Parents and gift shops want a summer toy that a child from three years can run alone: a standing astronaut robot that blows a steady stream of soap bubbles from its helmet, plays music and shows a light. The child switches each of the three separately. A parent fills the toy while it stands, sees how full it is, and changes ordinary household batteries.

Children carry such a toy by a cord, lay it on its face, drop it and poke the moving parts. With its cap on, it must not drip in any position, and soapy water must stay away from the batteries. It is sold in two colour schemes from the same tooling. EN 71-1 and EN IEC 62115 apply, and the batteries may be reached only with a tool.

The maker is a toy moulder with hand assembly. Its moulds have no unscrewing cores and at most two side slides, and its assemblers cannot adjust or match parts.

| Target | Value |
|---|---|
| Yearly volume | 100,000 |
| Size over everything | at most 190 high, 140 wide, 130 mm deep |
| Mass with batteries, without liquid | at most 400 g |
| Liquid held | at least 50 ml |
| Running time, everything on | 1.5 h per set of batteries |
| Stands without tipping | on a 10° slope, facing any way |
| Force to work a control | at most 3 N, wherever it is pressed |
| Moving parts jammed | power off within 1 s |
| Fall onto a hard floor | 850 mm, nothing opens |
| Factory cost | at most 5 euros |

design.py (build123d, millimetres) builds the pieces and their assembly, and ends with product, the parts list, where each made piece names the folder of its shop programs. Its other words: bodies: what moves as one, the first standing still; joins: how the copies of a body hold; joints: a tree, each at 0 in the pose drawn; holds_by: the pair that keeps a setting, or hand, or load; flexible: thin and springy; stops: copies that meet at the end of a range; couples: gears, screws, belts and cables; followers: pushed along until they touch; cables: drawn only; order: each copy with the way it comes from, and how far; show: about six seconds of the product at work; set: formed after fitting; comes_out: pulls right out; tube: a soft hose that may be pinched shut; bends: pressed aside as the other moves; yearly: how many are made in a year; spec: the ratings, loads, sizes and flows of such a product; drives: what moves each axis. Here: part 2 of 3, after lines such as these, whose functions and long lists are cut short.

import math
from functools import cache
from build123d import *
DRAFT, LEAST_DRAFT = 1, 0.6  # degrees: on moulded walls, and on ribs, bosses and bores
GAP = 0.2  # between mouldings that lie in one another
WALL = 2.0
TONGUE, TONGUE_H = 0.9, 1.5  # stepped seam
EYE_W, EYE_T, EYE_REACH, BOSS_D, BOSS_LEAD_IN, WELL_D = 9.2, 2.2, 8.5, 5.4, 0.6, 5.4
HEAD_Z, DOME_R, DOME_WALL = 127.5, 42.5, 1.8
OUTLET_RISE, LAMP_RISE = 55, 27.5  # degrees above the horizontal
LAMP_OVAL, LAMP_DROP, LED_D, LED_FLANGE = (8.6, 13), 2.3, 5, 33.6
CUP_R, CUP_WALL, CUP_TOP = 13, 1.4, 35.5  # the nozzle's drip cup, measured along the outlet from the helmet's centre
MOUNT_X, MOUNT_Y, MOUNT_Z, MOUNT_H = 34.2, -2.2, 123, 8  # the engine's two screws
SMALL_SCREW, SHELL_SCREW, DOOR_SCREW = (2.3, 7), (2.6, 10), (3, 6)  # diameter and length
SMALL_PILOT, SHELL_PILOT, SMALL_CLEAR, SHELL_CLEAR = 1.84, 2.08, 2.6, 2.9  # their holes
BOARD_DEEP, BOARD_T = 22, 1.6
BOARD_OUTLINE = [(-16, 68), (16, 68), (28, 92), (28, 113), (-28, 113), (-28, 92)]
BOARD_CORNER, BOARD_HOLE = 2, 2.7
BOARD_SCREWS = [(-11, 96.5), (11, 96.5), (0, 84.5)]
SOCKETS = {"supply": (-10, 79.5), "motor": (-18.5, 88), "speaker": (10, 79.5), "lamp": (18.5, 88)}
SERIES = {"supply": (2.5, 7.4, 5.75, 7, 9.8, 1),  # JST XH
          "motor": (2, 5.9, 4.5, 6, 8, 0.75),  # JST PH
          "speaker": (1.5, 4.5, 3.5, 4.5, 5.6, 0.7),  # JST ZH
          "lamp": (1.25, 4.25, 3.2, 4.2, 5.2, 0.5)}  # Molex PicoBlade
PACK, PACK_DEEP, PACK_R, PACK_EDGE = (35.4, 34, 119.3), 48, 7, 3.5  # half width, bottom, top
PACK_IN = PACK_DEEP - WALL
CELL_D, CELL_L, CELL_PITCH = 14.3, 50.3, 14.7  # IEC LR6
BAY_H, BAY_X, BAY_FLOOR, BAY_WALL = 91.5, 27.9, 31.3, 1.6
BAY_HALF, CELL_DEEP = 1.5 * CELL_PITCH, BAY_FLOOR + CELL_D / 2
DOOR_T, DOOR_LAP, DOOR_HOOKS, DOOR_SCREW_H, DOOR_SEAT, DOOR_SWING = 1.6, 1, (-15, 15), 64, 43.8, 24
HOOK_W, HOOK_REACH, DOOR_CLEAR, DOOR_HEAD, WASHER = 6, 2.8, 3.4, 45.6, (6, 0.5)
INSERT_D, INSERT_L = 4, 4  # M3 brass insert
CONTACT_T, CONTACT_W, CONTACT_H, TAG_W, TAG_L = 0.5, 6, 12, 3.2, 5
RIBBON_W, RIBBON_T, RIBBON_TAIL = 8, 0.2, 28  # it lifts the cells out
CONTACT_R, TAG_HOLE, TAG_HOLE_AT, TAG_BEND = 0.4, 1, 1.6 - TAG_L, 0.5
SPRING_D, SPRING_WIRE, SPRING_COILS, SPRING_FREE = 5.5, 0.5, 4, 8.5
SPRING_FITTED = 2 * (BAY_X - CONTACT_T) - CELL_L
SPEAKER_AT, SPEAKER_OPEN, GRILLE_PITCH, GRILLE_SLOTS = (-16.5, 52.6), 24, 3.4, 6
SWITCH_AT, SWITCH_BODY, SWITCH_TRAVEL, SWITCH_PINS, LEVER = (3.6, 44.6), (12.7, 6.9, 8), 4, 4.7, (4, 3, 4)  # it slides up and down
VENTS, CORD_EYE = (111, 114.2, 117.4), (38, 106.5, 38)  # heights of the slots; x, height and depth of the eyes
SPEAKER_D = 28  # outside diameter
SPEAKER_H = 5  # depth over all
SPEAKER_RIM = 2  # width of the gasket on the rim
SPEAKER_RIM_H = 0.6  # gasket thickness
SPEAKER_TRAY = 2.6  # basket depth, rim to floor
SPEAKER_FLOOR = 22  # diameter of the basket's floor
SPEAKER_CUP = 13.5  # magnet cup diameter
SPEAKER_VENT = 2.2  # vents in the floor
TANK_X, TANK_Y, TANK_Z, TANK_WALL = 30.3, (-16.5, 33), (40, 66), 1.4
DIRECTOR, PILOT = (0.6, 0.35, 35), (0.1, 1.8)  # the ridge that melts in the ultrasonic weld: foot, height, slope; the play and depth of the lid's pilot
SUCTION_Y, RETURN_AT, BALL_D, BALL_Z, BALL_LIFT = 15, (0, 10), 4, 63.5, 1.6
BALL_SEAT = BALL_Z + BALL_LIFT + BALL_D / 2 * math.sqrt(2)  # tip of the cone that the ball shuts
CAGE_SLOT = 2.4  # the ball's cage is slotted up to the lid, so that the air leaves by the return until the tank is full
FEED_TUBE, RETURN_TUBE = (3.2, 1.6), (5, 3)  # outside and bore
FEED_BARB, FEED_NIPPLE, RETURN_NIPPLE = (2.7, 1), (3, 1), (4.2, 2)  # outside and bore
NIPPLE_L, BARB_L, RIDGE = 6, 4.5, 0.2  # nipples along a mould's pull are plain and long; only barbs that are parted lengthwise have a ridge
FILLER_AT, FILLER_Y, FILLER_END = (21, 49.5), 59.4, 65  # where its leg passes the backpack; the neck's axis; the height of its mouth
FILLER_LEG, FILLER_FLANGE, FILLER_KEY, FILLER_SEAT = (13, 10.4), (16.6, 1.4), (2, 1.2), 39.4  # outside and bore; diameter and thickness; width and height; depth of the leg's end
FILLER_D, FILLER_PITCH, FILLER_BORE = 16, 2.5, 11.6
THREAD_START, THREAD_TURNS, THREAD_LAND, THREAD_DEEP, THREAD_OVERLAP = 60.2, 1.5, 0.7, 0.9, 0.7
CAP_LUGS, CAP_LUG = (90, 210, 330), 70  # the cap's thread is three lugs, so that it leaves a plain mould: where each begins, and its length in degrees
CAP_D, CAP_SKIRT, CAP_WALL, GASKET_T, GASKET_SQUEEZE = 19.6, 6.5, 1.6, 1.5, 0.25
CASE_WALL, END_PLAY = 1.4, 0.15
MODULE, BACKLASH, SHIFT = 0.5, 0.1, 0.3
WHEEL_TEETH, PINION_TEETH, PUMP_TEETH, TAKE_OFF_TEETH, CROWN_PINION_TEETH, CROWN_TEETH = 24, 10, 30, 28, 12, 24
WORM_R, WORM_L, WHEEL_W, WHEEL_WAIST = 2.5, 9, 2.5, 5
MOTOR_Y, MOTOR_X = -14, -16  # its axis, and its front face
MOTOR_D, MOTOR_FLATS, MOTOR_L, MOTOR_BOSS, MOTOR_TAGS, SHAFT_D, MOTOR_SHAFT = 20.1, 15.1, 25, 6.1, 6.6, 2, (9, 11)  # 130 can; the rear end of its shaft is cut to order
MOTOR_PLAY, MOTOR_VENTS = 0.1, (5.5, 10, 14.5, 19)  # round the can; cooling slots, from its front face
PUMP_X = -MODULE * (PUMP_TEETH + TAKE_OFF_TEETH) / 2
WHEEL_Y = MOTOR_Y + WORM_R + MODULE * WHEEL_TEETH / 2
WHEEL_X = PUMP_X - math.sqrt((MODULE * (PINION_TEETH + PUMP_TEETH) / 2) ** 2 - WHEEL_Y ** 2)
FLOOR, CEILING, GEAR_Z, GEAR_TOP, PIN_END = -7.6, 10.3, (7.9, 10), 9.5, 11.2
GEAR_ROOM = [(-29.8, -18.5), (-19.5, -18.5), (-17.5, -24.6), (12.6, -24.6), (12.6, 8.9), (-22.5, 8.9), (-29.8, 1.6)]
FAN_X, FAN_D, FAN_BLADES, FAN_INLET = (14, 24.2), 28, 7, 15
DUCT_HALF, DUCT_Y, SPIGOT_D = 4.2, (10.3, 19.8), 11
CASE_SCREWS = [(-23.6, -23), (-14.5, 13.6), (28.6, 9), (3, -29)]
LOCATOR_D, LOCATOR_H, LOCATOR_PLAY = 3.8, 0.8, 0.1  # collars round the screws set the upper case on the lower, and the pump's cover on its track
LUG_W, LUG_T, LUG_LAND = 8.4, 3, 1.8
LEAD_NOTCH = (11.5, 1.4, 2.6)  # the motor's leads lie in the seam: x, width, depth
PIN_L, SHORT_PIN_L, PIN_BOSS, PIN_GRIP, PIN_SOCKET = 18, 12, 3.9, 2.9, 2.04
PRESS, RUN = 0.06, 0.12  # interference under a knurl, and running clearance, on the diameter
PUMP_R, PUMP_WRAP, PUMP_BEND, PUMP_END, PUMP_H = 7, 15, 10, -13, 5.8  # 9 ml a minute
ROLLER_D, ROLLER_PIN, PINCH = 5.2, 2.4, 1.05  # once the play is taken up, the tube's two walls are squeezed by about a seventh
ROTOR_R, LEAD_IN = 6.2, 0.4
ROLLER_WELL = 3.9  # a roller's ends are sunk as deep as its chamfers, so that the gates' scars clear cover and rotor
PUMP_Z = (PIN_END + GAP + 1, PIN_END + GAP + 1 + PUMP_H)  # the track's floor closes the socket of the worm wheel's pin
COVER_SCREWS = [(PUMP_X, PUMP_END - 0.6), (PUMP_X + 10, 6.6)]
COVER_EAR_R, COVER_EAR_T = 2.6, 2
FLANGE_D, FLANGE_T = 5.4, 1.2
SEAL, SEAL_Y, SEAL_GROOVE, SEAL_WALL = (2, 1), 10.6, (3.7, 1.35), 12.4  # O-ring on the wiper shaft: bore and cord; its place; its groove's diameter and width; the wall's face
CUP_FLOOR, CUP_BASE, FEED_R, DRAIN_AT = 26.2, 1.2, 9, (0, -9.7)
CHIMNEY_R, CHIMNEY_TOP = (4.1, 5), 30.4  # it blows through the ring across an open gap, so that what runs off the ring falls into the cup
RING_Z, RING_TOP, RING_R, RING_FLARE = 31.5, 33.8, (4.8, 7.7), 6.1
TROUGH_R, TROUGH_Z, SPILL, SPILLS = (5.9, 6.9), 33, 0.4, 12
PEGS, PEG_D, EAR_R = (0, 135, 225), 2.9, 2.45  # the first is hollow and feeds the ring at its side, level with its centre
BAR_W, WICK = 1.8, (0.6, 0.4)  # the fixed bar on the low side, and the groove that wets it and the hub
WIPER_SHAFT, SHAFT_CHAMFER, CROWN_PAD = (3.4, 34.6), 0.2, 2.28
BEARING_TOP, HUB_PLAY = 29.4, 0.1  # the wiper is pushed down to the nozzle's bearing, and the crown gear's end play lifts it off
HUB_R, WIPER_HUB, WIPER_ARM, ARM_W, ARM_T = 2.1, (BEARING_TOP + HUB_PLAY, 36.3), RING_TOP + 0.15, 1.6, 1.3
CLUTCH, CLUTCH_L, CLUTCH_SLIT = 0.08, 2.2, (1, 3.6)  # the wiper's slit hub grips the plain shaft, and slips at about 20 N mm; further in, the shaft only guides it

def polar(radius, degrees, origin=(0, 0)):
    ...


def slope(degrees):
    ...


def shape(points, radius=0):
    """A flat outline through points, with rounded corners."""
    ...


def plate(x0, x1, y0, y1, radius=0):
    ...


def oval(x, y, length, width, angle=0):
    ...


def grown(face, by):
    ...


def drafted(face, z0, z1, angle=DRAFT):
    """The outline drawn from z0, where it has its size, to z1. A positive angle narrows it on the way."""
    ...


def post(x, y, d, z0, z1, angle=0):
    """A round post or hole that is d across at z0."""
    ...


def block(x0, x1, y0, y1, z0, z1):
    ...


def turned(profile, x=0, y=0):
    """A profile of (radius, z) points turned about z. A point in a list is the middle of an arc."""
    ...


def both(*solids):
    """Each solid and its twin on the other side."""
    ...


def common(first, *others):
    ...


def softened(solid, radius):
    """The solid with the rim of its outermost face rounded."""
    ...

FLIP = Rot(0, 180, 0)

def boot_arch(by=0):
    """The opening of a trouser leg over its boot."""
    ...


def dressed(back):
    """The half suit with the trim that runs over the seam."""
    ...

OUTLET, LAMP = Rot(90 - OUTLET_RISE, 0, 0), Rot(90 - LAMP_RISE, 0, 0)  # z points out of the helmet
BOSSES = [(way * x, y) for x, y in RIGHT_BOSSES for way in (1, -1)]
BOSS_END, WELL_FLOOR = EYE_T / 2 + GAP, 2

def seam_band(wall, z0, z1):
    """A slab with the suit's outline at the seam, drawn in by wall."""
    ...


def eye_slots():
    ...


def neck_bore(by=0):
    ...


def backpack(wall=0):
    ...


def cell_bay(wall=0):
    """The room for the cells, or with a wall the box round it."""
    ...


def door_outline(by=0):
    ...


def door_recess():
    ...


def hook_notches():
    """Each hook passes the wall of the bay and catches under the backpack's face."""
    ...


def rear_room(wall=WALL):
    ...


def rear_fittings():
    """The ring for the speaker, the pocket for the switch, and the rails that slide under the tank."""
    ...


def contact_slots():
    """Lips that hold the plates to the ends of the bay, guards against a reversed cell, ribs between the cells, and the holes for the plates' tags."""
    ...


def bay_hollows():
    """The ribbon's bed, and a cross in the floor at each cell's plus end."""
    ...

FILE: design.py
def cord_pins(length=6):
    x, h, deep = CORD_EYE
    return both(Solid.make_cylinder(1.6, length, Plane((x, h - 3, deep), z_dir=(0, 1, 0))))


def cord_ear():
    x, h, deep = CORD_EYE
    ear = drafted(plate(33.5, x + 3.8, h - 1.4, h + 1.4), 20, deep + 3.6, LEAST_DRAFT)
    return ear.fillet(3.2, ear.edges().filter_by(Axis.Y).group_by(Axis.Z)[-1].sort_by(Axis.X)[-1:])


def make_rear_shell():
    hook_ways, hook_rooms = hook_notches()
    lips, tag_holes = contact_slots()
    with BuildPart() as shell:
        add(dressed(True))
        add([backpack(), *both(cord_ear())])
        add(rear_room() - rear_fittings(), mode=Mode.SUBTRACT)
        # The seam's rebate, and the openings for collar, boots, hands, shoulder pads and cord
        add(seam_band(WALL - TONGUE - 0.1, -1, TONGUE_H + GAP) - [post(x, y, 9, BOSS_END, 3) for x, y in BOSSES], mode=Mode.SUBTRACT)
        add([neck_bore(), *both(boot_arch()), *eye_slots(), *cord_pins()], mode=Mode.SUBTRACT)
        # Cell bay, and the seat of the door's insert
        add([cell_bay(), *door_recess()], mode=Mode.SUBTRACT)
        add(lips)
        add(hook_ways + hook_rooms + tag_holes + bay_hollows(), mode=Mode.SUBTRACT)
        add([post(0, DOOR_SCREW_H, INSERT_D, DOOR_SEAT - INSERT_L, DOOR_SEAT), post(0, DOOR_SCREW_H, DOOR_CLEAR, TANK_Y[1] + 2, DOOR_SEAT)], mode=Mode.SUBTRACT)
        # Wells for the six screws
        add([post(x, y, WELL_D, BOSS_END + WELL_FLOOR, 30, -DRAFT) for x, y in BOSSES] + [post(x, y, SHELL_CLEAR, 0, 5) for x, y in BOSSES], mode=Mode.SUBTRACT)
        # Room for the speaker's cone; its grille, the filler's hole and the switch's slot
        add(post(*SPEAKER_AT, SPEAKER_OPEN, PACK_IN - 1, PACK_IN + 0.7), mode=Mode.SUBTRACT)
        with BuildSketch(Plane.XY.offset(PACK_IN)):
            for k in range(GRILLE_SLOTS):
                y = (k - (GRILLE_SLOTS - 1) / 2) * GRILLE_PITCH
                with Locations((SPEAKER_AT[0], SPEAKER_AT[1] + y)):
                    SlotOverall(2 * math.sqrt((SPEAKER_OPEN / 2 - 0.8) ** 2 - (abs(y) + 0.5) ** 2), 1.8)
            with Locations(FILLER_AT):
                Circle(FILLER_LEG[0] / 2 + GAP)
                Rectangle(FILLER_KEY[0] + GAP, FILLER_LEG[0] / 2 + FILLER_KEY[1] + GAP, align=(Align.CENTER, Align.MAX))
            with Locations(SWITCH_AT):
                Rectangle(LEVER[1] + 1, LEVER[0] + SWITCH_TRAVEL + 1)
        extrude(amount=WALL, mode=Mode.SUBTRACT)
        # Air inlets in the neck ring
        add(both(*(drafted(oval(39.3, y, 6, 1.7), 8, 34, -LEAST_DRAFT) for y in VENTS)), mode=Mode.SUBTRACT)
    return shell.part


def make_cell_door():
    seat, top = PACK_DEEP - DOOR_T, BAY_H + BAY_HALF
    with BuildPart() as door:
        with BuildSketch(Plane.XY.offset(seat)):
            add(door_outline())
        extrude(amount=DOOR_T)
        for reach, level, deep in ((DOOR_LAP, seat, 1.5), (HOOK_REACH, PACK_IN - GAP, 1.3)):  # two hooks: root and tip
            with BuildSketch(Plane.XY.offset(level)):
                with Locations(*((x, top + reach) for x in DOOR_HOOKS)):
                    Rectangle(HOOK_W, reach + 0.8, align=(Align.CENTER, Align.MAX))
            extrude(amount=-deep)
        with Locations((0, DOOR_SCREW_H, seat)):
            Cylinder(4.2, seat - DOOR_SEAT - WASHER[1], align=(Align.CENTER, Align.CENTER, Align.MAX))
        with Locations((0, DOOR_SCREW_H, PACK_DEEP)):
            CounterBoreHole(DOOR_CLEAR / 2, 3, PACK_DEEP - DOOR_HEAD)
    return door.part


def make_cell_ribbon():
    """As fitted: stuck to the floor at its upper end, under the three cells, and folded back over them."""
    low, top = BAY_H - BAY_HALF - RIBBON_T, PACK_DEEP - DOOR_T - 2 * RIBBON_T
    with BuildPart() as ribbon:
        with BuildSketch(Plane.YZ):
            add(plate(low, BAY_H + BAY_HALF - 1, BAY_FLOOR - RIBBON_T, top))
            add(plate(low + RIBBON_T, BAY_H + BAY_HALF, BAY_FLOOR, top - RIBBON_T), mode=Mode.SUBTRACT)
            add(plate(low + RIBBON_TAIL, BAY_H + BAY_HALF, CELL_DEEP, top + 1), mode=Mode.SUBTRACT)
        extrude(amount=RIBBON_W / 2, both=True)
    return ribbon.part


def contact_outline(cells):
    half = (CONTACT_W + (cells - 1) * CELL_PITCH) / 2
    return [(-half, 0), (-TAG_W / 2, 0), (-TAG_W / 2, -TAG_L), (TAG_W / 2, -TAG_L), (TAG_W / 2, 0), (half, 0), (half, CONTACT_H), (-half, CONTACT_H)]


def make_contact(cells):
    with BuildPart() as contact:
        with BuildSketch() as sketch:
            Polygon(*contact_outline(cells), align=None)
            fillet(sketch.vertices(), CONTACT_R)
            if cells == 1:
                with Locations((0, TAG_HOLE_AT)):
                    Circle(TAG_HOLE / 2, mode=Mode.SUBTRACT)  # for the wire
        extrude(amount=CONTACT_T)
    return contact.part


def make_bridge_plate():
    """As fitted, with its tag folded over behind the floor of the bay."""
    start, r = TAG_BEND - BAY_WALL - 0.05, TAG_BEND + CONTACT_T / 2
    leg = TAG_L + start - r * math.pi / 2
    with BuildPart() as bridge:
        add(make_contact(2))
        split(bisect_by=Plane.XZ.offset(-start), keep=Keep.BOTTOM)
        with BuildSketch(Plane.YZ):
            with Locations((start, TAG_BEND + CONTACT_T)):
                Circle(TAG_BEND + CONTACT_T)
                Circle(TAG_BEND, mode=Mode.SUBTRACT)
                Rectangle(2, 2, align=(Align.MAX, Align.MAX), mode=Mode.INTERSECT)
            with Locations((start - r, TAG_BEND + CONTACT_T)):
                Rectangle(CONTACT_T, leg, align=(Align.CENTER, Align.MIN))
        extrude(amount=TAG_W / 2, both=True)
    return bridge.part


def make_terminal_plate():
    """The lead that is soldered to its tag keeps it in its slot."""
    return make_contact(1)


def make_cell_spring():
    with BuildPart() as spring:
        with BuildSketch():
            Circle(SPRING_D / 2)
            Circle(SPRING_D / 2 - SPRING_WIRE, mode=Mode.SUBTRACT)
        extrude(amount=SPRING_FITTED)
    return spring.part


def barb(d):
    """A seat for a tube along z, with a ridge and a cone toward its tip."""
    r = d / 2
    return turned([(0, 0), (r - RIDGE, 0), (r - RIDGE, BARB_L - 2.3), (r, BARB_L - 2), (r - 0.3, BARB_L), (0, BARB_L)])


def nipple(d):
    """A plain seat for a tube along z, with draft and a cone at its tip."""
    r = d / 2
    return turned([(0, 0), (r, 0), (r - 0.06, NIPPLE_L - 1.2), (r - 0.5, NIPPLE_L), (0, NIPPLE_L)])


def tank_outline(by=0):
    with BuildSketch() as sketch:
        add(plate(-TANK_X - by, TANK_X + by, TANK_Y[0] - by, TANK_Y[1] + by))
        fillet(sketch.vertices().group_by(Axis.Y)[0], 9 + by)
        fillet(sketch.vertices().group_by(Axis.Y)[-1], 3 + by)
    return sketch.face()


FILLER = Location((-FILLER_AT[0], FILLER_Y, 0), (0, 0, -90))  # z is the neck's axis, and x points along the leg
TANK_PORT = Plane((-FILLER_AT[0], 0, FILLER_AT[1]), x_dir=(-1, 0, 0), z_dir=(0, 1, 0)).location  # z points out of the back
LEG_AXIS = FILLER.inverse() * TANK_PORT
LID_TOP, TANK_RIM = TANK_Z[1] + TANK_WALL, TANK_Z[1] - DIRECTOR[1]
PUMP_LEG = PUMP_R * math.cos(math.radians(PUMP_WRAP)) - PUMP_BEND * (1 - math.cos(math.radians(PUMP_WRAP)))
SUCTION_AT = (PUMP_LEG - PUMP_X, SUCTION_Y)
LEG_TIP = FILLER_LEG[0] / 2 - (PACK_DEEP - FILLER_SEAT) * slope(LEAST_DRAFT)


def port_bore():
    """The socket that the filler's leg is cemented in, with its lead-in, and the way on into the tank."""
    inner, seat, end = FILLER_LEG[1] / 2, FILLER_SEAT - GAP, PACK_IN - 0.05
    mouth = LEG_TIP + 0.03 + (end - FILLER_SEAT) * slope(LEAST_DRAFT)
    return TANK_PORT * turned([(0, TANK_Y[1] - 3), (inner - 0.1, TANK_Y[1] - 3), (inner, seat), (LEG_TIP + 0.03, seat), (mouth, end - 0.5), (mouth + 0.5, end), (0, end)])


def make_tank():
    low, high = TANK_Z[0], TANK_RIM
    with BuildPart() as tank:
        add(drafted(tank_outline(), high, low))
        add(TANK_PORT * post(0, 0, FILLER_LEG[0] + 2 * TANK_WALL + 0.2, TANK_Y[1] - 2.5, PACK_IN - 0.05, LEAST_DRAFT))
        add([drafted(tank_outline(-TANK_WALL), high, low + TANK_WALL), port_bore()], mode=Mode.SUBTRACT)
        add(post(*RETURN_AT, 2.7, low + TANK_WALL, BALL_Z - BALL_D / 2, DRAFT))  # it keeps the ball in its cage
    return tank.part


def energy_director():
    """The ridge that the lid is moulded with, over the middle of the tank's rim."""
    (foot, rise, angle), high = DIRECTOR, TANK_Z[1]
    return drafted(tank_outline((foot - TANK_WALL) / 2), high, high - rise, angle) - drafted(tank_outline((-foot - TANK_WALL) / 2), high, high - rise, -angle)


def make_tank_lid():
    # It stands on its energy director, as before the weld, which lowers it onto the rim
    high, cage, mouth, seat = TANK_Z[1], BALL_D / 2 + 0.4, BALL_Z - 1.8, BALL_SEAT
    with BuildPart() as lid:
        with BuildSketch(Plane.XY.offset(high)):
            add(tank_outline())
        extrude(amount=TANK_WALL)
        with BuildSketch(Plane.XY.offset(high)):  # pilot
            add(tank_outline(-TANK_WALL - PILOT[0]))
            add(tank_outline(-TANK_WALL - 1.2), mode=Mode.SUBTRACT)
        extrude(amount=-PILOT[1])
        chamfer(lid.faces().sort_by(Axis.Z)[0].outer_wire().edges(), LEAD_IN)
        add(energy_director())
        # The dip tube, and the cage of the ball that shuts the return when the toy is upside down
        add([Pos(*SUCTION_AT, LID_TOP) * nipple(FEED_NIPPLE[0]), post(*SUCTION_AT, 5, high, TANK_Z[0] + 2.6, LEAST_DRAFT)])
        add([Pos(*RETURN_AT, LID_TOP) * nipple(RETURN_NIPPLE[0]), post(*RETURN_AT, 2 * cage + 2.6, high, mouth, DRAFT)])
        add([post(*SUCTION_AT, FEED_NIPPLE[1], high - 1, LID_TOP + NIPPLE_L), post(*SUCTION_AT, 2, high, TANK_Z[0], -LEAST_DRAFT), post(*RETURN_AT, RETURN_NIPPLE[1], BALL_Z, LID_TOP + NIPPLE_L),
             turned([(0, mouth), (cage + 0.5, mouth), (cage + 0.06, mouth + 0.5), (cage, seat - cage), (0.5, seat - 0.5), (0, seat - 0.5)], *RETURN_AT)], mode=Mode.SUBTRACT)
        add(Pos(*RETURN_AT) * drafted(plate(-2 * cage, 2 * cage, -CAGE_SLOT / 2, CAGE_SLOT / 2), high, mouth - 1, -LEAST_DRAFT), mode=Mode.SUBTRACT)
    return lid.part


def helical(section, start, turns):
    """A section of (radius, height) points, swept along the filler's right-handed helix, which begins on +x at the height start."""
    return Pos(0, 0, start) * Solid.sweep(Plane.XZ * shape(section), Wire([Edge.make_helix(FILLER_PITCH, turns * FILLER_PITCH, FILLER_D / 2)]), is_frenet=True)


def thread(root, crest, start, turns):
    """A rib with flanks of 30 degrees."""
    root += math.copysign(0.1, root - crest)
    foot = THREAD_LAND / 2 + abs(crest - root) * slope(30)
    return helical([(root, -foot), (crest, -THREAD_LAND / 2), (crest, THREAD_LAND / 2), (root, foot)], start, turns)


NECK_FLOOR = FILLER_AT[1] - FILLER_LEG[1] / 2 - 0.4


def neck_core():
    return post(0, 0, FILLER_BORE, FILLER_END, NECK_FLOOR, LEAST_DRAFT)


def leg_core():
    return LEG_AXIS * post(0, 0, FILLER_LEG[1], FILLER_SEAT, FILLER_Y - 1, LEAST_DRAFT)


def make_filler_neck():
    """An elbow: its leg passes the backpack into the tank, and its flange stops on the backpack's face."""
    root, leg, flange, face = FILLER_D / 2 - THREAD_DEEP, FILLER_LEG[0] / 2, FILLER_FLANGE[0] / 2, PACK_DEEP + FILLER_FLANGE[1]
    foot = NECK_FLOOR - TANK_WALL
    with BuildPart() as neck:
        add(Rot(0, 0, 180) * turned([(0, foot - 0.3), (root - 1.5, foot), list(polar(1.5, -45, (root - 1.5, foot + 1.5))), (root, foot + 1.5), (root, FILLER_END), (0, FILLER_END)]))
        add(LEG_AXIS * turned([(0, FILLER_SEAT), (LEG_TIP - LEAD_IN, FILLER_SEAT), (LEG_TIP, FILLER_SEAT + LEAD_IN), (leg, PACK_DEEP), (flange, PACK_DEEP), (flange, face - 0.2), (leg, face),
                               (leg - 0.2, FILLER_Y - 1), (0, FILLER_Y - 1)]))
        add(LEG_AXIS * block(-FILLER_KEY[0] / 2, FILLER_KEY[0] / 2, 0, -leg - FILLER_KEY[1], PACK_IN + GAP, PACK_DEEP))
        add(thread(root, FILLER_D / 2, THREAD_START, THREAD_TURNS))
        add([neck_core(), leg_core()], mode=Mode.SUBTRACT)
    return neck.part


CAP_MOUTH, CAP_FLOOR = FILLER_END - CAP_SKIRT, FILLER_END + GASKET_T - GASKET_SQUEEZE
CAP_BORE = FILLER_D / 2 + 0.1
GASKET_D = 2 * CAP_BORE + 0.1


def cap_lugs():
    """Each lug, and the window over it that it is moulded through."""
    crest, root, out = FILLER_D / 2 - THREAD_OVERLAP, CAP_BORE + 0.2, []
    window = [(crest - 0.02, THREAD_LAND / 2 - 0.05), (root, THREAD_LAND / 2 - 0.05), (root + 0.15, 10), (crest - 0.17, 10)]
    for angle in CAP_LUGS:
        start = THREAD_START + FILLER_PITCH * angle / 360 - THREAD_LAND - THREAD_OVERLAP * slope(30) - 0.04
        out.append([Rot(0, 0, angle) * solid for solid in (thread(root, crest, start, CAP_LUG / 360), helical(window, start, CAP_LUG / 360))])
    return out


def make_fill_cap():
    """On the filler neck's axis."""
    top = CAP_FLOOR + CAP_WALL
    with BuildPart() as cap:
        add(softened(post(0, 0, CAP_D, CAP_MOUTH, top, DRAFT), 0.8))
        with PolarLocations(CAP_D / 2 - 0.3, 12):
            add(post(0, 0, 1.8, CAP_MOUTH, top - 1.2, DRAFT))  # grip
        add(turned([(0, CAP_MOUTH), (CAP_BORE + 0.3, CAP_MOUTH), (CAP_BORE + 0.07, CAP_MOUTH + 0.2), (CAP_BORE, CAP_FLOOR), (0, CAP_FLOOR)]), mode=Mode.SUBTRACT)
        for lug, window in cap_lugs():
            add(window, mode=Mode.SUBTRACT)
            add(lug)
    return cap.part


def make_cap_gasket():
    with BuildPart() as gasket:
        with BuildSketch():
            Circle(GASKET_D / 2)
        extrude(amount=GASKET_T)
    return gasket.part


ENGINE = Plane((0, 0, HEAD_Z), x_dir=(-1, 0, 0), z_dir=(0, *polar(1, 90 - OUTLET_RISE))).location
FORWARD = Rot(-90, 0, 0)  # turns z onto the engine's y
MOTOR_REAR = MOTOR_X + MOTOR_L
PINS = [(WHEEL_X, WHEEL_Y, -WHEEL_W / 2 - END_PLAY, PIN_END), (PUMP_X, 0, GEAR_Z[0] - END_PLAY, PUMP_Z[1] + 2), (0, 0, 5.25, PIN_END)]  # x, y, top of its boss, upper end
PIN_FEET = [(x, y, end - length) for (x, y, _, end), length in zip(PINS, (PIN_L, PIN_L, SHORT_PIN_L))]


def across(face, x0, x1):
    """An outline in y and z about the motor's axis, drawn along x."""
    return Plane((0, MOTOR_Y, 0), x_dir=(0, 1, 0), z_dir=(1, 0, 0)) * drafted(face, x0, x1, 0)


def on_motor(d, x0, x1):
    return Solid.make_cylinder(d / 2, x1 - x0, Plane((x0, MOTOR_Y, 0), x_dir=(0, 1, 0), z_dir=(1, 0, 0)))


def scroll_outline():
    """The fan's scroll widens from its tongue, round the back and over the top, into the duct."""
    r, mouth = FAN_D / 2, DUCT_Y[0] - MOTOR_Y + 1
    tongue = (math.sqrt((r + 1) ** 2 - DUCT_HALF ** 2), -DUCT_HALF)
    with BuildSketch() as sketch:
        with BuildLine():
            ThreePointArc(tongue, (0, -r - 1.2), (-r - 1.8, 0))
            over = TangentArc((-r - 1.8, 0), (11.6, 12.2), tangent=(0, 1))
            Polyline(over @ 1, (mouth - 4, DUCT_HALF), (mouth, DUCT_HALF), (mouth, -DUCT_HALF), tongue)
        make_face()
    return sketch.face()


def case_form(way, wall):
    """One half of the case, upper for way 1 and lower for -1: its rooms, or with a wall its outside."""
    level = CEILING if way > 0 else FLOOR
    with BuildSketch() as duct:
        Polygon((-DUCT_HALF - 0.1, DUCT_Y[0]), (FAN_X[1], DUCT_Y[0]), (FAN_X[1], DUCT_Y[1]), (-DUCT_HALF - 0.1, DUCT_Y[1]), align=None)
        fillet(duct.vertices().group_by(Axis.Y)[-1].sort_by(Axis.X)[-1], 8)
    fan_plan = plate(FAN_X[0] - wall, FAN_X[1] + wall, MOTOR_Y - 20, DUCT_Y[0] + 1)
    with BuildPart() as form:
        add(drafted(grown(shape(GEAR_ROOM, 1), wall), 0, level + way * wall, LEAST_DRAFT))
        add(common(across(grown(scroll_outline(), wall), 10, 30), drafted(fan_plan, 0, way * 20, LEAST_DRAFT)))
        add(drafted(grown(duct.face(), wall), 0, way * (DUCT_HALF + wall), LEAST_DRAFT))
        spigot = FORWARD * post(0, 0, SPIGOT_D - 2 * (CASE_WALL - wall), DUCT_Y[1] - 0.5, CUP_FLOOR)
        add(common(spigot, block(-9, 9, 0, 40, 0, way * 9)))
    return form.part


def case_ears(way):
    tails = [(4, 4), (0, -4), (-4, 0), (0, 4)]
    return [drafted(oval(x + dx / 4, y + dy / 4, 5.4 + math.hypot(dx, dy) / 2, 5.4, math.degrees(math.atan2(dy, dx))), 0, way * 2, LEAST_DRAFT) for (x, y), (dx, dy) in zip(CASE_SCREWS, tails)]


def case_ribs(way):
    """Walls that take the motor's two bosses and hold it endwise, and the one that takes the wiper shaft's seal."""
    level = (CEILING if way > 0 else FLOOR) + way * 0.5
    motor = [drafted(plate(x0, x0 + 1.3, MOTOR_Y - 4, MOTOR_Y + 4), level, 0, LEAST_DRAFT) for x0 in (MOTOR_X - MOTOR_PLAY - 1.3, MOTOR_REAR + MOTOR_PLAY)]
    return [*motor, drafted(plate(-3, 3, DUCT_Y[0] - 0.5, SEAL_WALL), 0, way * (DUCT_HALF + 0.5), -LEAST_DRAFT)]


def case_bores():
    """What both halves leave free along the seam: the motor's bosses and shaft, the fan's inlet, the wiper shaft's bearing and the groove of its seal."""
    groove, wide = SEAL_GROOVE
    return [on_motor(MOTOR_BOSS + 0.1, MOTOR_X - 2, MOTOR_REAR + 2), on_motor(SHAFT_D + 0.8, MOTOR_REAR + 2, FAN_X[0] + 1), on_motor(FAN_INLET, FAN_X[1] - 1, FAN_X[1] + 3),
            FORWARD * post(0, 0, SHAFT_D + RUN, DUCT_Y[0] - 3, SEAL_WALL + 1), FORWARD * post(0, 0, groove, SEAL_Y - wide / 2, SEAL_Y + wide / 2)]


LUG_SPANS = [(-GEAR_ROOM[0][0] + 0.4, MOUNT_X + 2.9), (-MOUNT_X - 2.9, -FAN_X[1] - 0.4)]


def lug_room():
    """It gives the lugs' ends their draft."""
    return drafted(plate(-LUG_SPANS[0][1], LUG_SPANS[0][1], -20, 20), 1, -12)


def mount_lugs():
    """Two level lugs that are screwed up against the collar; their windows are square and open backward at the top, so that the mould needs no slide."""
    half, low = SHELL_CLEAR / 2, MOUNT_Z - LUG_T
    section = shape([(MOUNT_Y - half, low), (MOUNT_Y + half, low), (MOUNT_Y + half, low + LUG_LAND), (MOUNT_Y + half + (LUG_T - LUG_LAND) / slope(88 - OUTLET_RISE), MOUNT_Z), (MOUNT_Y - half, MOUNT_Z)])
    windows = both(Plane.YZ * drafted(section, MOUNT_X - half, MOUNT_X + half, 0))
    return [common(ENGINE.inverse() * (block(x0, x1, MOUNT_Y - LUG_W / 2, MOUNT_Y + LUG_W / 2, low, MOUNT_Z) - windows), lug_room()) for x0, x1 in LUG_SPANS]


def lead_notch():
    (x, wide, deep), wall = LEAD_NOTCH, GEAR_ROOM[3][1]
    return drafted(plate(x - wide / 2, x + wide / 2, wall - CASE_WALL - 0.5, wall + 0.5), -deep, 1, -LEAST_DRAFT)


def make_lower_case():
    with BuildPart() as case:
        add(case_form(-1, CASE_WALL))
        add(case_ears(-1) + mount_lugs())
        # Screw bosses with their locating collars, and the key for the nozzle
        add([post(x, y, 4.8, -2, -6.5, LEAST_DRAFT) for x, y in CASE_SCREWS] + [post(x, y, LOCATOR_D, 0, LOCATOR_H) for x, y in CASE_SCREWS])
        add(block(-SPIGOT_D / 2 - 1, -SPIGOT_D / 2 + 0.5, DUCT_Y[1] + 1, CUP_FLOOR - 2.2, -1.4, 0))
        add(case_form(-1, 0), mode=Mode.SUBTRACT)
        # Seats of the motor and the gears' pins; the two tall bosses are cored out from below
        add(case_ribs(-1) + [post(x, y, PIN_BOSS, top, FLOOR - 0.5, -LEAST_DRAFT) for x, y, top, _ in PINS])
        add(drafted(plate(-1.3, 1.3, 1.2, CROWN_PAD), 2, FLOOR - 0.5, -LEAST_DRAFT))  # it backs the wiper shaft while the wiper is pushed on
        add(case_bores(), mode=Mode.SUBTRACT)
        for x, y, foot in PIN_FEET:
            add([post(x, y, PIN_SOCKET, foot, foot + PIN_GRIP), post(x, y, PIN_SOCKET, foot + PIN_GRIP, foot + 8, -LEAST_DRAFT)], mode=Mode.SUBTRACT)
        add([post(x, y, 1.8, foot - 1.2, FLOOR - 2, -LEAST_DRAFT) for x, y, foot in PIN_FEET[1:]], mode=Mode.SUBTRACT)
        # Pilot holes, the notch for the motor's leads, and its cooling slots, which face down and stay dry
        for x, y in CASE_SCREWS:
            add([post(x, y, SMALL_PILOT - 0.04, 0, -7, -LEAST_DRAFT), post(x, y, SMALL_PILOT - 0.04, 0, 1)], mode=Mode.SUBTRACT)
        add(lead_notch(), mode=Mode.SUBTRACT)
        add([drafted(oval(MOTOR_X + x, MOTOR_Y - 1.5, 15, 2.2, 90), FLOOR + 0.5, FLOOR - 2, 0) for x in MOTOR_VENTS], mode=Mode.SUBTRACT)
    return case.part


TRACK_R = PUMP_R + FEED_TUBE[0] / 2
ROLLER_AT, ROLLER_Z, ROLLER_H = TRACK_R - PINCH - ROLLER_D / 2, PUMP_Z[0] + END_PLAY, PUMP_H - 2 * END_PLAY


def pump_outline():
    with BuildSketch() as sketch:
        with Locations((PUMP_X, 0)):
            Circle(TRACK_R + CASE_WALL)
        add(plate(PUMP_X - PUMP_LEG - 3.9, PUMP_X + PUMP_LEG + 3.9, PUMP_END - FLANGE_T - 1.6, -1.2))
        with Locations(*COVER_SCREWS):
            Circle(COVER_EAR_R)
    return sketch.face()


def case_sockets(screws=CASE_SCREWS, z=0):
    """They take the locating collars of the piece below."""
    return [post(x, y, LOCATOR_D + LOCATOR_PLAY, z - 1, z + LOCATOR_H + LOCATOR_PLAY) for x, y in screws]


def pin_socket(x, y, z0, z1):
    """A blind socket, with its lead-in at z0, that shuts a gear's pin in."""
    return turned([(0, z0), (PIN_SOCKET / 2 + 0.3, z0), (PIN_SOCKET / 2, z0 + 0.3), (PIN_SOCKET / 2, z1), (0, z1)], x, y)


def make_upper_case():
    (low, high), legs = PUMP_Z, (PUMP_X - PUMP_LEG, PUMP_X + PUMP_LEG)
    with BuildSketch() as track:
        with Locations((PUMP_X, 0)):
            Circle(TRACK_R)
        add(plate(legs[0] - 2, legs[1] + 2, PUMP_END + 2, -1))
    with BuildPart() as case:
        add(case_form(1, CASE_WALL))
        add(case_ears(1))
        # The boss over the take-off gear's pin, and the pump's body with the two collars that locate its cover
        add(post(0, 0, 4.6, CEILING, low))
        add(drafted(pump_outline(), CEILING + 0.5, high, LEAST_DRAFT))
        with Locations(*((x, y, high) for x, y in COVER_SCREWS)):
            Cylinder(LOCATOR_D / 2, LOCATOR_H, align=(Align.CENTER, Align.CENTER, Align.MIN))
        chamfer(case.edges().group_by(Axis.Z)[-1], 0.3)
        add(case_form(1, 0), mode=Mode.SUBTRACT)
        # Seats of the motor and the seal; thrust bosses over the two gears
        add(case_ribs(1) + [block(x, x + 1.2, MOTOR_Y - 4, MOTOR_Y + 4, MOTOR_FLATS / 2 + MOTOR_PLAY, CEILING + 0.5) for x in (MOTOR_X + 4, MOTOR_REAR - 8)])
        add([post(x, y, PIN_BOSS, GEAR_TOP + END_PLAY, CEILING + 0.5) for x, y, *_ in PINS[::2]])
        add(case_bores(), mode=Mode.SUBTRACT)
        # The pump's track with its lead-in, the ways of its tube, and the slots of the two connectors
        add([drafted(track.face(), low, high + 1, -LEAST_DRAFT), post(PUMP_X, 0, 2 * TRACK_R, high - LEAD_IN, high + 0.1, -45), post(PUMP_X, 0, 2 * ROTOR_R + 0.5, CEILING - 1, low + 1)], mode=Mode.SUBTRACT)
        add([drafted(plate(x - 1.98, x + 1.98, PUMP_END - 4, PUMP_END + 2.5), low, high + 1, -LEAST_DRAFT) for x in legs], mode=Mode.SUBTRACT)
        add([drafted(plate(x - FLANGE_D / 2 - 0.1, x + FLANGE_D / 2 + 0.1, PUMP_END - FLANGE_T - 0.05, PUMP_END + 0.05), low, high + 1, -LEAST_DRAFT) for x in legs], mode=Mode.SUBTRACT)
        # Holes for pins and screws
        add([pin_socket(x, y, GEAR_TOP + END_PLAY, end + GAP) for x, y, _, end in PINS[::2]], mode=Mode.SUBTRACT)
        add([post(x, y, SMALL_PILOT + 0.06, high + LOCATOR_H, CEILING - 1, LEAST_DRAFT) for x, y in COVER_SCREWS], mode=Mode.SUBTRACT)
        add([post(x, y, SMALL_CLEAR, -1, 3) for x, y in CASE_SCREWS] + case_sockets(), mode=Mode.SUBTRACT)
    return case.part


def make_pump_cover():
    high, end = PUMP_Z[1], PINS[1][3]
    with BuildPart() as cover:
        with BuildSketch(Plane.XY.offset(high)):
            add(pump_outline())
        extrude(amount=CASE_WALL)
        with Locations(*((x, y, high) for x, y in COVER_SCREWS)):  # ears, with sockets for the case's collars
            Cylinder(COVER_EAR_R, COVER_EAR_T, align=(Align.CENTER, Align.CENTER, Align.MIN))
            Hole(SMALL_CLEAR / 2)
        add(case_sockets(COVER_SCREWS, high), mode=Mode.SUBTRACT)
        with Locations((PUMP_X, 0, high)):  # socket for the pump gear's pin
            Cylinder(2.3, end + 1.2 - high, align=(Align.CENTER, Align.CENTER, Align.MIN))
        add(pin_socket(PUMP_X, 0, high, end + GAP), mode=Mode.SUBTRACT)
    return cover.part

def gear_outline(teeth, shift=0, turn=0, round_root=False):
    """Involute teeth of 20 degrees, the first at the angle turn."""
    pitch, angle = MODULE * teeth / 2, math.radians(20)
    base, root, tip = pitch * math.cos(angle), pitch + MODULE * (shift - 1.25), pitch + MODULE * (shift + 1 - 0.3 * (shift > 0))
    involute = lambda a: math.tan(a) - a
    half = lambda r: math.degrees((math.pi * MODULE / 2 + 2 * shift * MODULE * math.tan(angle) - BACKLASH) / (2 * pitch) + involute(angle) - involute(math.acos(min(base / r, 1))))
    start = max(base, root)
    radii, edges = (start, (start + tip) / 2, tip), []
    for k in range(teeth):
        middle, after = turn + 360 * k / teeth, turn + 360 * (k + 1) / teeth
        for way in (-1, 1):
            edges.append(Edge.make_three_point_arc(*(polar(r, middle + way * half(r)) for r in radii)))
            if start > root and not round_root:
                edges.append(Edge.make_line(polar(root, middle + way * half(start)), polar(start, middle + way * half(start))))
        ends = [polar(start if round_root else root, at) for at in (middle + half(start), after - half(start))]
        edges += [Edge.make_line(polar(tip, middle - half(tip)), polar(tip, middle + half(tip))),
                  Edge.make_three_point_arc(ends[0], polar(root, (middle + after) / 2), ends[1]) if round_root else Edge.make_line(*ends)]
    return Face(Wire(edges))


def pin_bore(z0, z1):
    return turned([(0, z0), (SHAFT_D / 2 + 0.3, z0), ((SHAFT_D + RUN) / 2, z0 + 0.3), ((SHAFT_D + RUN) / 2, z1), (0, z1)])


def press_bore(z0, z1, tight=PRESS):
    """A blind bore that is pressed on a 2 mm shaft, with its lead-in at z0."""
    return turned([(0, z0), (SHAFT_D / 2 + 0.25, z0), ((SHAFT_D - tight) / 2, z0 + math.copysign(LEAD_IN, z1 - z0)), ((SHAFT_D - tight) / 2, z1), (0, z1)])


WORM_BORE_END = MOTOR_SHAFT[0] - MOTOR_X + WHEEL_X


def make_worm():
    """Single start, right-handed; a gap faces +x at its middle."""
    lead, root, tip = math.pi * MODULE, WORM_R - 1.25 * MODULE, WORM_R + MODULE
    half = lambda r: lead / 4 + BACKLASH + (r - WORM_R) * slope(20)
    section = Plane.XZ * shape([(root, -half(root)), (tip + 0.1, -half(tip + 0.1)), (tip + 0.1, half(tip + 0.1)), (root, half(root))])
    groove = Solid.sweep(section, Wire([Edge.make_helix(lead, lead, WORM_R)]), is_frenet=True)
    with BuildPart() as worm:
        Cylinder(tip, WORM_L, rotation=(0, 0, 90))
        for k in range(-4, 4):
            add(Pos(0, 0, k * lead) * groove, mode=Mode.SUBTRACT)
        add(press_bore(-WORM_L / 2, WORM_BORE_END), mode=Mode.SUBTRACT)  # it stops on the shaft's end
    return worm.part


def make_worm_wheel():
    line = math.degrees(math.atan2(-WHEEL_Y, PUMP_X - WHEEL_X))  # toward the pump gear, which has a tooth on +x
    phase = line + (line + 180) % (360 / PUMP_TEETH) * PUMP_TEETH / PINION_TEETH + 180 / PINION_TEETH
    twist = math.degrees(WHEEL_W / (WORM_R * WHEEL_TEETH))  # the teeth lie at the worm's lead angle, right-handed
    with BuildPart() as wheel:
        add(Solid.extrude_linear_with_rotation(Pos(0, 0, -WHEEL_W / 2) * gear_outline(WHEEL_TEETH, 0, -90 - twist / 2, True), (0, 0, -WHEEL_W / 2), (0, 0, WHEEL_W), twist))
        add(post(0, 0, 6.6, WHEEL_W / 2, GEAR_Z[0] - 1, DRAFT))
        with BuildSketch(Plane.XY.offset(GEAR_Z[0] - 1)):
            add(gear_outline(PINION_TEETH, SHIFT, phase))
        extrude(amount=GEAR_TOP - GEAR_Z[0] + 1)
        add([pin_bore(-WHEEL_W / 2, WHEEL_WAIST), post(0, 0, SHAFT_D + RUN, WHEEL_WAIST, CEILING, -0.55)], mode=Mode.SUBTRACT)
    return wheel.part


def make_pump_gear():
    """The gear, the rotor's disc, and the pins of the two rollers."""
    top = PUMP_Z[1] - END_PLAY
    with BuildPart() as gear:
        with BuildSketch(Plane.XY.offset(GEAR_Z[0])):
            add(gear_outline(PUMP_TEETH, -SHIFT))
        extrude(amount=GEAR_Z[1] - GEAR_Z[0])
        add([post(0, 0, 2 * ROTOR_R, GEAR_Z[1], ROLLER_Z), post(0, 0, PIN_BOSS, ROLLER_Z, top, LEAST_DRAFT)])
        with PolarLocations(ROLLER_AT, 2, 90):
            add([post(0, 0, ROLLER_PIN, ROLLER_Z, top - LEAD_IN), post(0, 0, ROLLER_PIN, top - LEAD_IN, top, 45)])
        add(turned([(2.1, GEAR_Z[0]), (4.9, GEAR_Z[0]), (4.8, ROLLER_Z - 1.6), (2.2, ROLLER_Z - 1.6)]), mode=Mode.SUBTRACT)  # cored out
        add([pin_bore(GEAR_Z[0], ROLLER_Z), post(0, 0, SHAFT_D + RUN, ROLLER_Z, top)], mode=Mode.SUBTRACT)
    return gear.part


def make_pump_roller():
    with BuildPart() as roller:
        Cylinder(ROLLER_D / 2, ROLLER_H, align=(Align.CENTER, Align.CENTER, Align.MIN))
        chamfer(roller.edges().filter_by(GeomType.CIRCLE), LEAD_IN)
        Hole((ROLLER_PIN + RUN) / 2)
        with Locations((0, 0, 0), (0, 0, ROLLER_H)):
            Cylinder(ROLLER_WELL / 2, 2 * LEAD_IN, mode=Mode.SUBTRACT)
    return roller.part


def make_take_off_gear():
    low = PINS[2][2] + END_PLAY
    with BuildPart() as gear:
        with BuildSketch(Plane.XY.offset(low)):
            add(gear_outline(CROWN_PINION_TEETH, 0, 90))
        extrude(amount=GEAR_Z[0] - low)
        with BuildSketch(Plane.XY.offset(GEAR_Z[0])):
            add(gear_outline(TAKE_OFF_TEETH, SHIFT, 180 / TAKE_OFF_TEETH))
        extrude(amount=GEAR_TOP - GEAR_Z[0])
        add(pin_bore(low, CEILING), mode=Mode.SUBTRACT)
    return gear.part


CROWN_ROOT = MODULE * (CROWN_PINION_TEETH / 2 + 1.25)
CROWN_NOSE, CROWN_BACK = CROWN_PAD + END_PLAY, CROWN_ROOT + 1.3


def make_crown_gear():
    """Along the wiper shaft, with its teeth toward the take-off gear; a gap lies on +y."""
    pitch, thrust = MODULE * CROWN_TEETH / 2, GEAR_ROOM[4][1] - END_PLAY  # the mesh pushes its hub against the case; its nose takes a push the other way
    tooth = drafted(plate(pitch - 0.2, pitch + 1, -0.5, 0.5), CROWN_ROOT, CROWN_ROOT - 2.1 * MODULE, 20)
    with BuildPart() as crown:
        add(turned([(0, CROWN_NOSE), (1.8, CROWN_NOSE), (2, CROWN_ROOT), (pitch + 1.1, CROWN_ROOT), (pitch + 1.1, CROWN_BACK), (2.3, CROWN_BACK), (2.2, thrust), (0, thrust)]))
        with PolarLocations(0, CROWN_TEETH, 180 / CROWN_TEETH):
            add(tooth)
        add(press_bore(thrust, WIPER_SHAFT[0]), mode=Mode.SUBTRACT)
    return crown.part


FAN_BACK = FAN_X[0] + 0.8


def make_impeller():
    r, high, shaft_end = FAN_D / 2, FAN_X[1] - FAN_BACK - 0.8, MOTOR_REAR + MOTOR_SHAFT[1] - FAN_BACK
    with BuildSketch() as blade:
        SlotArc(Edge.make_three_point_arc(polar(5.4, 0), polar(9.5, 15), polar(r - 0.8, 36)), 1.1)  # swept back
    with BuildPart() as impeller:
        Cylinder(r, 1.2, align=(Align.CENTER, Align.CENTER, Align.MIN))
        add(softened(post(0, 0, 4.8, 1.2, shaft_end + 1.2, DRAFT), 1))
        with PolarLocations(0, FAN_BLADES):
            add(drafted(blade.face(), 1.2, high, LEAST_DRAFT))
        add(press_bore(0, shaft_end), mode=Mode.SUBTRACT)
    return impeller.part


def make_wiper_shaft():
    """Knurled under the crown gear, and plain under the seal and the wiper."""
    with BuildPart() as shaft:
        Cylinder(SHAFT_D / 2, WIPER_SHAFT[1] - WIPER_SHAFT[0], align=(Align.CENTER, Align.CENTER, Align.MIN))
        chamfer(shaft.edges().filter_by(GeomType.CIRCLE), SHAFT_CHAMFER)
    return shaft.part


def make_wiper():
    """Once a turn its arm covers the ring's bar, and draws a film open as it leaves it. Its hub stops on the nozzle's bearing."""
    (low, top), half, (slit, long) = WIPER_HUB, ARM_W / 2, CLUTCH_SLIT
    with BuildPart() as wiper:
        add([softened(post(0, 0, 2 * HUB_R, WIPER_ARM, top, LEAST_DRAFT), 1), post(0, 0, 2 * HUB_R, WIPER_ARM, low, LEAST_DRAFT)])
        with BuildSketch(Plane.XY.offset(WIPER_ARM)):
            Polygon((-1.6, 1), (1.6, 1), (half, 3.6), (half, RING_R[1]), (-half, RING_R[1]), (-half, 3.6), align=None)
        extrude(amount=ARM_T)
        add(block(-half, half, TROUGH_R[0] + GAP, TROUGH_R[1] - GAP, TROUGH_Z + 0.3, WIPER_ARM))  # it dips in the trough and wets the arm
        add([press_bore(low, low + CLUTCH_L, CLUTCH), post(0, 0, SHAFT_D + 0.02, low + CLUTCH_L, top - 1.2), drafted(plate(-slit / 2, slit / 2, -3, 3), low + long, low - 1, -LEAST_DRAFT)], mode=Mode.SUBTRACT)
    return wiper.part


def make_film_ring():
    """Along the outlet. The inner lip is whole; the surplus leaves outward, by the notches of the outer lip."""
    (bore, rim), (inner, outer), (wick, wick_deep) = RING_R, TROUGH_R, WICK
    with BuildPart() as film:
        add(turned([(bore, RING_TOP), (bore, TROUGH_Z), (RING_FLARE, RING_Z), (rim, RING_Z), (rim, RING_TOP)]))
        with BuildSketch(Plane.XY.offset(RING_Z)):  # ears
            with Locations(*(polar(FEED_R, angle) for angle in PEGS)):
                Circle(EAR_R)
        extrude(amount=RING_TOP - RING_Z)
        with BuildSketch(Plane.XY.offset(RING_TOP)):  # the fixed bar, flush with the ring, reaches the wiper's hub
            Rectangle(BAR_W, RING_FLARE, align=(Align.CENTER, Align.MAX))
            Circle(HUB_R + 0.15, mode=Mode.SUBTRACT)
        extrude(amount=-1.4)
        with BuildSketch(Plane.XY.offset(TROUGH_Z)):  # trough and feed channel
            Circle(outer)
            Circle(inner, mode=Mode.SUBTRACT)
            add(plate(outer - 0.5, FEED_R, -0.9, 0.9))
        extrude(amount=1, mode=Mode.SUBTRACT)
        add([post(*polar(FEED_R, angle), PEG_D + 0.06, RING_Z, RING_TOP) for angle in PEGS], mode=Mode.SUBTRACT)
        add(block(-wick / 2, wick / 2, 0, -outer + 0.5, RING_TOP - wick_deep, RING_TOP + 1), mode=Mode.SUBTRACT)
        for k in range(SPILLS):
            angle = 360 * k / SPILLS
            if all(abs(angle - peg) > 20 for peg in PEGS):
                add(Rot(0, 0, angle) * block(outer - 0.5, rim + 0.1, -0.6, 0.6, RING_TOP - SPILL, RING_TOP + 1), mode=Mode.SUBTRACT)
    return film.part


def make_nozzle():
    """Along the outlet: a socket for the duct, the air's chimney, and the drip cup round it with three pegs for the film ring."""
    (bore, outside), floor, socket = CHIMNEY_R, CUP_FLOOR + CUP_BASE, SPIGOT_D / 2 + 0.05
    with BuildPart() as nozzle:
        add(turned([(socket + 0.3, CUP_FLOOR - 3), (socket + 1.2, CUP_FLOOR - 3), (socket + 1.2, CUP_FLOOR), (CUP_R - 0.15, CUP_FLOOR), (CUP_R, CUP_TOP), (CUP_R - CUP_WALL, CUP_TOP), (CUP_R - CUP_WALL - 0.12, floor),
                    (outside + 0.1, floor), (outside, CHIMNEY_TOP - 0.3), (bore, CHIMNEY_TOP), (bore - 0.06, CUP_FLOOR), (socket, CUP_FLOOR), (socket, CUP_FLOOR - 2.7)]))
        for angle in PEGS:
            add(Rot(0, 0, angle) * drafted(plate(FEED_R - 1.7, CUP_R - 0.8, -1.7, 1.7), floor, RING_Z))
            add([post(*polar(FEED_R, angle), PEG_D, RING_Z, TROUGH_Z - 0.3), post(*polar(FEED_R, angle), PEG_D, TROUGH_Z - 0.3, TROUGH_Z, 45)])
        add(post(0, 0, 2 * HUB_R, CUP_FLOOR, BEARING_TOP))  # the wiper shaft's bearing, on three spokes
        with PolarLocations(0, 3, -90):
            add(block(1.5, bore + 0.3, -0.5, 0.5, CUP_FLOOR, BEARING_TOP - 0.4))
        add([Pos(FEED_R, 0, CUP_FLOOR) * FLIP * nipple(FEED_NIPPLE[0]), Pos(*DRAIN_AT, CUP_FLOOR) * FLIP * nipple(RETURN_NIPPLE[0])])
        add([pin_bore(CUP_FLOOR, RING_Z), post(FEED_R, 0, FEED_NIPPLE[1], CUP_FLOOR - NIPPLE_L, RING_TOP), post(*DRAIN_AT, RETURN_NIPPLE[1], CUP_FLOOR - NIPPLE_L, floor + 1)], mode=Mode.SUBTRACT)
        add(block(socket - 1, socket + 1.5, -1.5, 0.1, CUP_FLOOR - 4, CUP_FLOOR - 2), mode=Mode.SUBTRACT)  # keyway
    return nozzle.part


def make_shaft_seal():
    with BuildPart() as seal:
        Torus(sum(SEAL) / 2, SEAL[1] / 2)
    return seal.part


def make_tube_connector():
    with BuildPart() as connector:
        Cylinder(FLANGE_D / 2, FLANGE_T)
        add([side * Pos(0, 0, FLANGE_T / 2) * barb(FEED_BARB[0]) for side in (Pos(), FLIP)])
        add(post(0, 0, FEED_BARB[1], FLANGE_T / 2 + BARB_L, -FLANGE_T / 2 - BARB_L, -0.55), mode=Mode.SUBTRACT)
    return connector.part


def tube(path, size, *seats):
    """A tube as fitted, stretched at each end over a barb or nipple."""
    with BuildPart() as hose:
        with BuildSketch(Plane(path @ 0, z_dir=path % 0)):
            Circle(size[0] / 2)
            Circle(size[1] / 2, mode=Mode.SUBTRACT)
        sweep(path=path)
        for end, (seat, (d, _)) in enumerate(seats):
            swollen = math.sqrt(d ** 2 + size[0] ** 2 - size[1] ** 2) / 2
            mouth, long = Plane(path @ end, z_dir=(path % end) * (1 - 2 * end)).location, BARB_L if seat is barb else NIPPLE_L
            add(mouth * turned([(size[0] / 2 - 0.2, 0), (swollen - 0.1, 0), (swollen, long - 2), (size[0] / 2 - 0.05, long), (size[0] / 2 - 0.2, long)]))
            add(mouth * seat(d - 0.08), mode=Mode.SUBTRACT)
    return hose.part


def run(points, radius):
    """A tube's middle line through points, with round bends."""
    spots, edges = [Vector(p) for p in points], []
    start = spots[0]
    for before, corner, after in zip(spots, spots[1:], spots[2:]):
        a, b = (before - corner).normalized(), (after - corner).normalized()
        half = math.radians(a.get_angle(b)) / 2
        reach = radius / math.tan(half)
        edges += [Edge.make_line(start, corner + a * reach), Edge.make_three_point_arc(corner + a * reach, corner + (a + b).normalized() * radius * (1 / math.sin(half) - 1), corner + b * reach)]
        start = corner + b * reach
    return Wire([*edges, Edge.make_line(start, spots[-1])])


def spot(place, *point):
    return (place * Pos(*point)).position


TUBE_Z, TUBE_START = sum(PUMP_Z) / 2, PUMP_END - FLANGE_T
HEAD = Pos(0, 0, HEAD_Z)


def make_pump_tube():
    turn = polar(PUMP_R, -PUMP_WRAP)
    straight = -(PUMP_R + PUMP_BEND) * math.sin(math.radians(PUMP_WRAP))
    with BuildLine() as path:
        leg = Line((PUMP_LEG, PUMP_END), (PUMP_LEG, straight))
        TangentArc(leg @ 1, turn, tangent=(0, 1))
        loop = ThreePointArc(turn, (0, PUMP_R), (-turn[0], turn[1]))
        back = TangentArc(loop @ 1, (-PUMP_LEG, straight), tangent=loop % 1)
        Line(back @ 1, (-PUMP_LEG, PUMP_END))
    return tube(path.wire(), FEED_TUBE, (barb, FEED_BARB), (barb, FEED_BARB))


def make_delivery_tube():
    """Back from the pump, forward over the case, and down beside the duct to the nozzle."""
    x0, bend = PUMP_X + PUMP_LEG, 2 * FEED_TUBE[0]
    x1, back, front = x0 + 2 * bend + GAP, TUBE_START - BARB_L - bend, CUP_FLOOR - NIPPLE_L - bend
    way = [(x0, TUBE_START, TUBE_Z), (x0, back, TUBE_Z), (x1, back, TUBE_Z), (x1, front, TUBE_Z), (-FEED_R, front, TUBE_Z), (-FEED_R, front, 0), (-FEED_R, CUP_FLOOR, 0)]
    return tube(run(way, bend), FEED_TUBE, (barb, FEED_BARB), (nipple, FEED_NIPPLE))


def back_to(start, y):
    """The point that lies behind start along the outlet's direction, at that y."""
    return Vector(start.X, y, start.Z - (y - start.Y) * slope(OUTLET_RISE))


def make_suction_tube():
    """Its bow is the slack that lets head and tank find their seats."""
    start, y = spot(ENGINE, PUMP_X - PUMP_LEG, TUBE_START, TUBE_Z), 27
    return tube(run([start, back_to(start, y), (start.X, y, 96), (*SUCTION_AT, 82), (*SUCTION_AT, LID_TOP)], 12), FEED_TUBE, (barb, FEED_BARB), (nipple, FEED_NIPPLE))


def make_return_tube():
    start, y = spot(HEAD * OUTLET, *DRAIN_AT, CUP_FLOOR), -16.5
    return tube(run([start, back_to(start, y), (0, y, 116), (0, y + 5, 97), (*RETURN_AT, 83), (*RETURN_AT, LID_TOP)], 12), RETURN_TUBE, (nipple, RETURN_NIPPLE), (nipple, RETURN_NIPPLE))


def make_board():
    """The bare board; its parts lie on top, toward the buttons, and the sockets underneath."""
    with BuildPart() as board:
        with BuildSketch() as sketch:
            Polygon(*BOARD_OUTLINE, align=None)
            fillet(sketch.vertices(), BOARD_CORNER)
            with Locations(*BOARD_SCREWS):
                Circle(BOARD_HOLE / 2, mode=Mode.SUBTRACT)
            for name, (pitch, *_, hole) in SERIES.items():
                with Locations(SOCKETS[name]):
                    with GridLocations(pitch, 0, 2, 1):
                        Circle(hole / 2, mode=Mode.SUBTRACT)
        extrude(amount=BOARD_T)
    return board.part


def make_screw(d, length, tapping=True):
    """Pan head with a cross recess."""
    head, high, point = 1.88 * d, 0.8 * d, 0.8 * d if tapping else 0.12 * d
    with BuildPart() as screw:
        add(turned([(0, -length), (0.1 * d if tapping else d / 2 - point, -length), (d / 2, point - length), (d / 2, 0), (head / 2, 0), (head / 2, high / 2), [0.43 * head, 0.8 * high], (0.3 * head, high), (0, high)]))
        with PolarLocations(0, 2, 0, 180):
            add(block(-0.26 * head, 0.26 * head, -0.11 * d, 0.11 * d, high * 0.45, high), mode=Mode.SUBTRACT)
    return screw.part


def make_retaining_washer():
    with BuildPart() as washer:
        Cylinder(WASHER[0] / 2, WASHER[1], align=(Align.CENTER, Align.CENTER, Align.MIN))
        Hole(DOOR_SCREW[0] / 2 - 0.025)
    return washer.part


def make_insert():
    with BuildPart() as insert:
        Cylinder(INSERT_D / 2, INSERT_L, align=(Align.CENTER, Align.CENTER, Align.MAX))
        Hole(DOOR_SCREW[0] / 2)
    return insert.part


def make_pin(length):
    with BuildPart() as pin:
        Cylinder(SHAFT_D / 2, length, align=(Align.CENTER, Align.CENTER, Align.MIN))
        chamfer(pin.edges().filter_by(GeomType.CIRCLE), 0.2)
    return pin.part


def make_cell():
    with BuildPart() as cell:
        Cylinder(CELL_D / 2, CELL_L - 1.2, align=(Align.CENTER, Align.CENTER, Align.MIN))
        chamfer(cell.edges().filter_by(GeomType.CIRCLE), 0.4)
        Cylinder(2.55, CELL_L, align=(Align.CENTER, Align.CENTER, Align.MIN))
    return cell.part


def make_ball():
    with BuildPart() as part:
        Sphere(BALL_D / 2)
    return part.part


def make_led():
    r = LED_D / 2
    with BuildPart() as led:
        add(turned([(0, 0), (r + 0.4, 0), (r + 0.4, 1), (r, 1), (r, 6.1), list(polar(r, 45, (0, 6.1))), (0, 6.1 + r)]))
        add([block(x - 0.25, x + 0.25, -0.25, 0.25, -4, 0) for x in (-1.27, 1.27)])
    return led.part


def make_motor():
    """The front face lies on z = 0, and the can behind it."""
    with BuildPart() as motor:
        with BuildSketch():
            Circle(MOTOR_D / 2)
            Rectangle(MOTOR_D + 1, MOTOR_FLATS, mode=Mode.INTERSECT)
        extrude(amount=5 - MOTOR_L)
        fillet(motor.faces().sort_by(Axis.Z)[-1].edges(), 0.9)
        with BuildSketch(Plane.XY.offset(5 - MOTOR_L)):  # end cap
            Circle(MOTOR_D / 2 - 0.5)
            Rectangle(MOTOR_D, MOTOR_FLATS - 1, mode=Mode.INTERSECT)
        extrude(amount=-5)
        add(post(0, 0, MOTOR_BOSS, 1.6, -MOTOR_L - 1.5))
        add([block(x - 0.2, x + 0.2, -1, 1, -MOTOR_L, -MOTOR_L - 3) for x in (-MOTOR_TAGS, MOTOR_TAGS)])
        Hole(SHAFT_D / 2 + 0.02)
    return motor.part


def make_motor_shaft():
    with BuildPart() as shaft:
        add(post(0, 0, SHAFT_D, MOTOR_SHAFT[0], -MOTOR_L - MOTOR_SHAFT[1]))
        chamfer(shaft.edges().filter_by(GeomType.CIRCLE), 0.2)
    return shaft.part


def make_speaker_basket():
    a, b, g = SPEAKER_D / 2 - SPEAKER_RIM - 0.8, SPEAKER_FLOOR / 2, -SPEAKER_RIM_H
    with BuildPart() as basket:
        with BuildSketch(Plane.XZ):  # 0.5 mm sheet, pressed to a tray with a flat rim
            with BuildLine():
                Polyline((0, -SPEAKER_TRAY), (b, -SPEAKER_TRAY), (a, g), (SPEAKER_D / 2, g), (SPEAKER_D / 2, g - 0.5), (a + 0.5, g - 0.5), (b + 0.4, -SPEAKER_TRAY - 0.5), (0, -SPEAKER_TRAY - 0.5), close=True)
            make_face()
        revolve(axis=Axis.Z)
        with PolarLocations((SPEAKER_CUP + SPEAKER_FLOOR) / 4, 6):
            Cylinder(SPEAKER_VENT / 2, 100, mode=Mode.SUBTRACT)
        with Locations((0, 0, -SPEAKER_H)):
            Cylinder(SPEAKER_CUP / 2, SPEAKER_H - SPEAKER_TRAY, align=(Align.CENTER, Align.CENTER, Align.MIN))  # the magnet in its cup
        fillet(basket.edges().group_by(Axis.Z)[0], 0.5)
    return basket.part
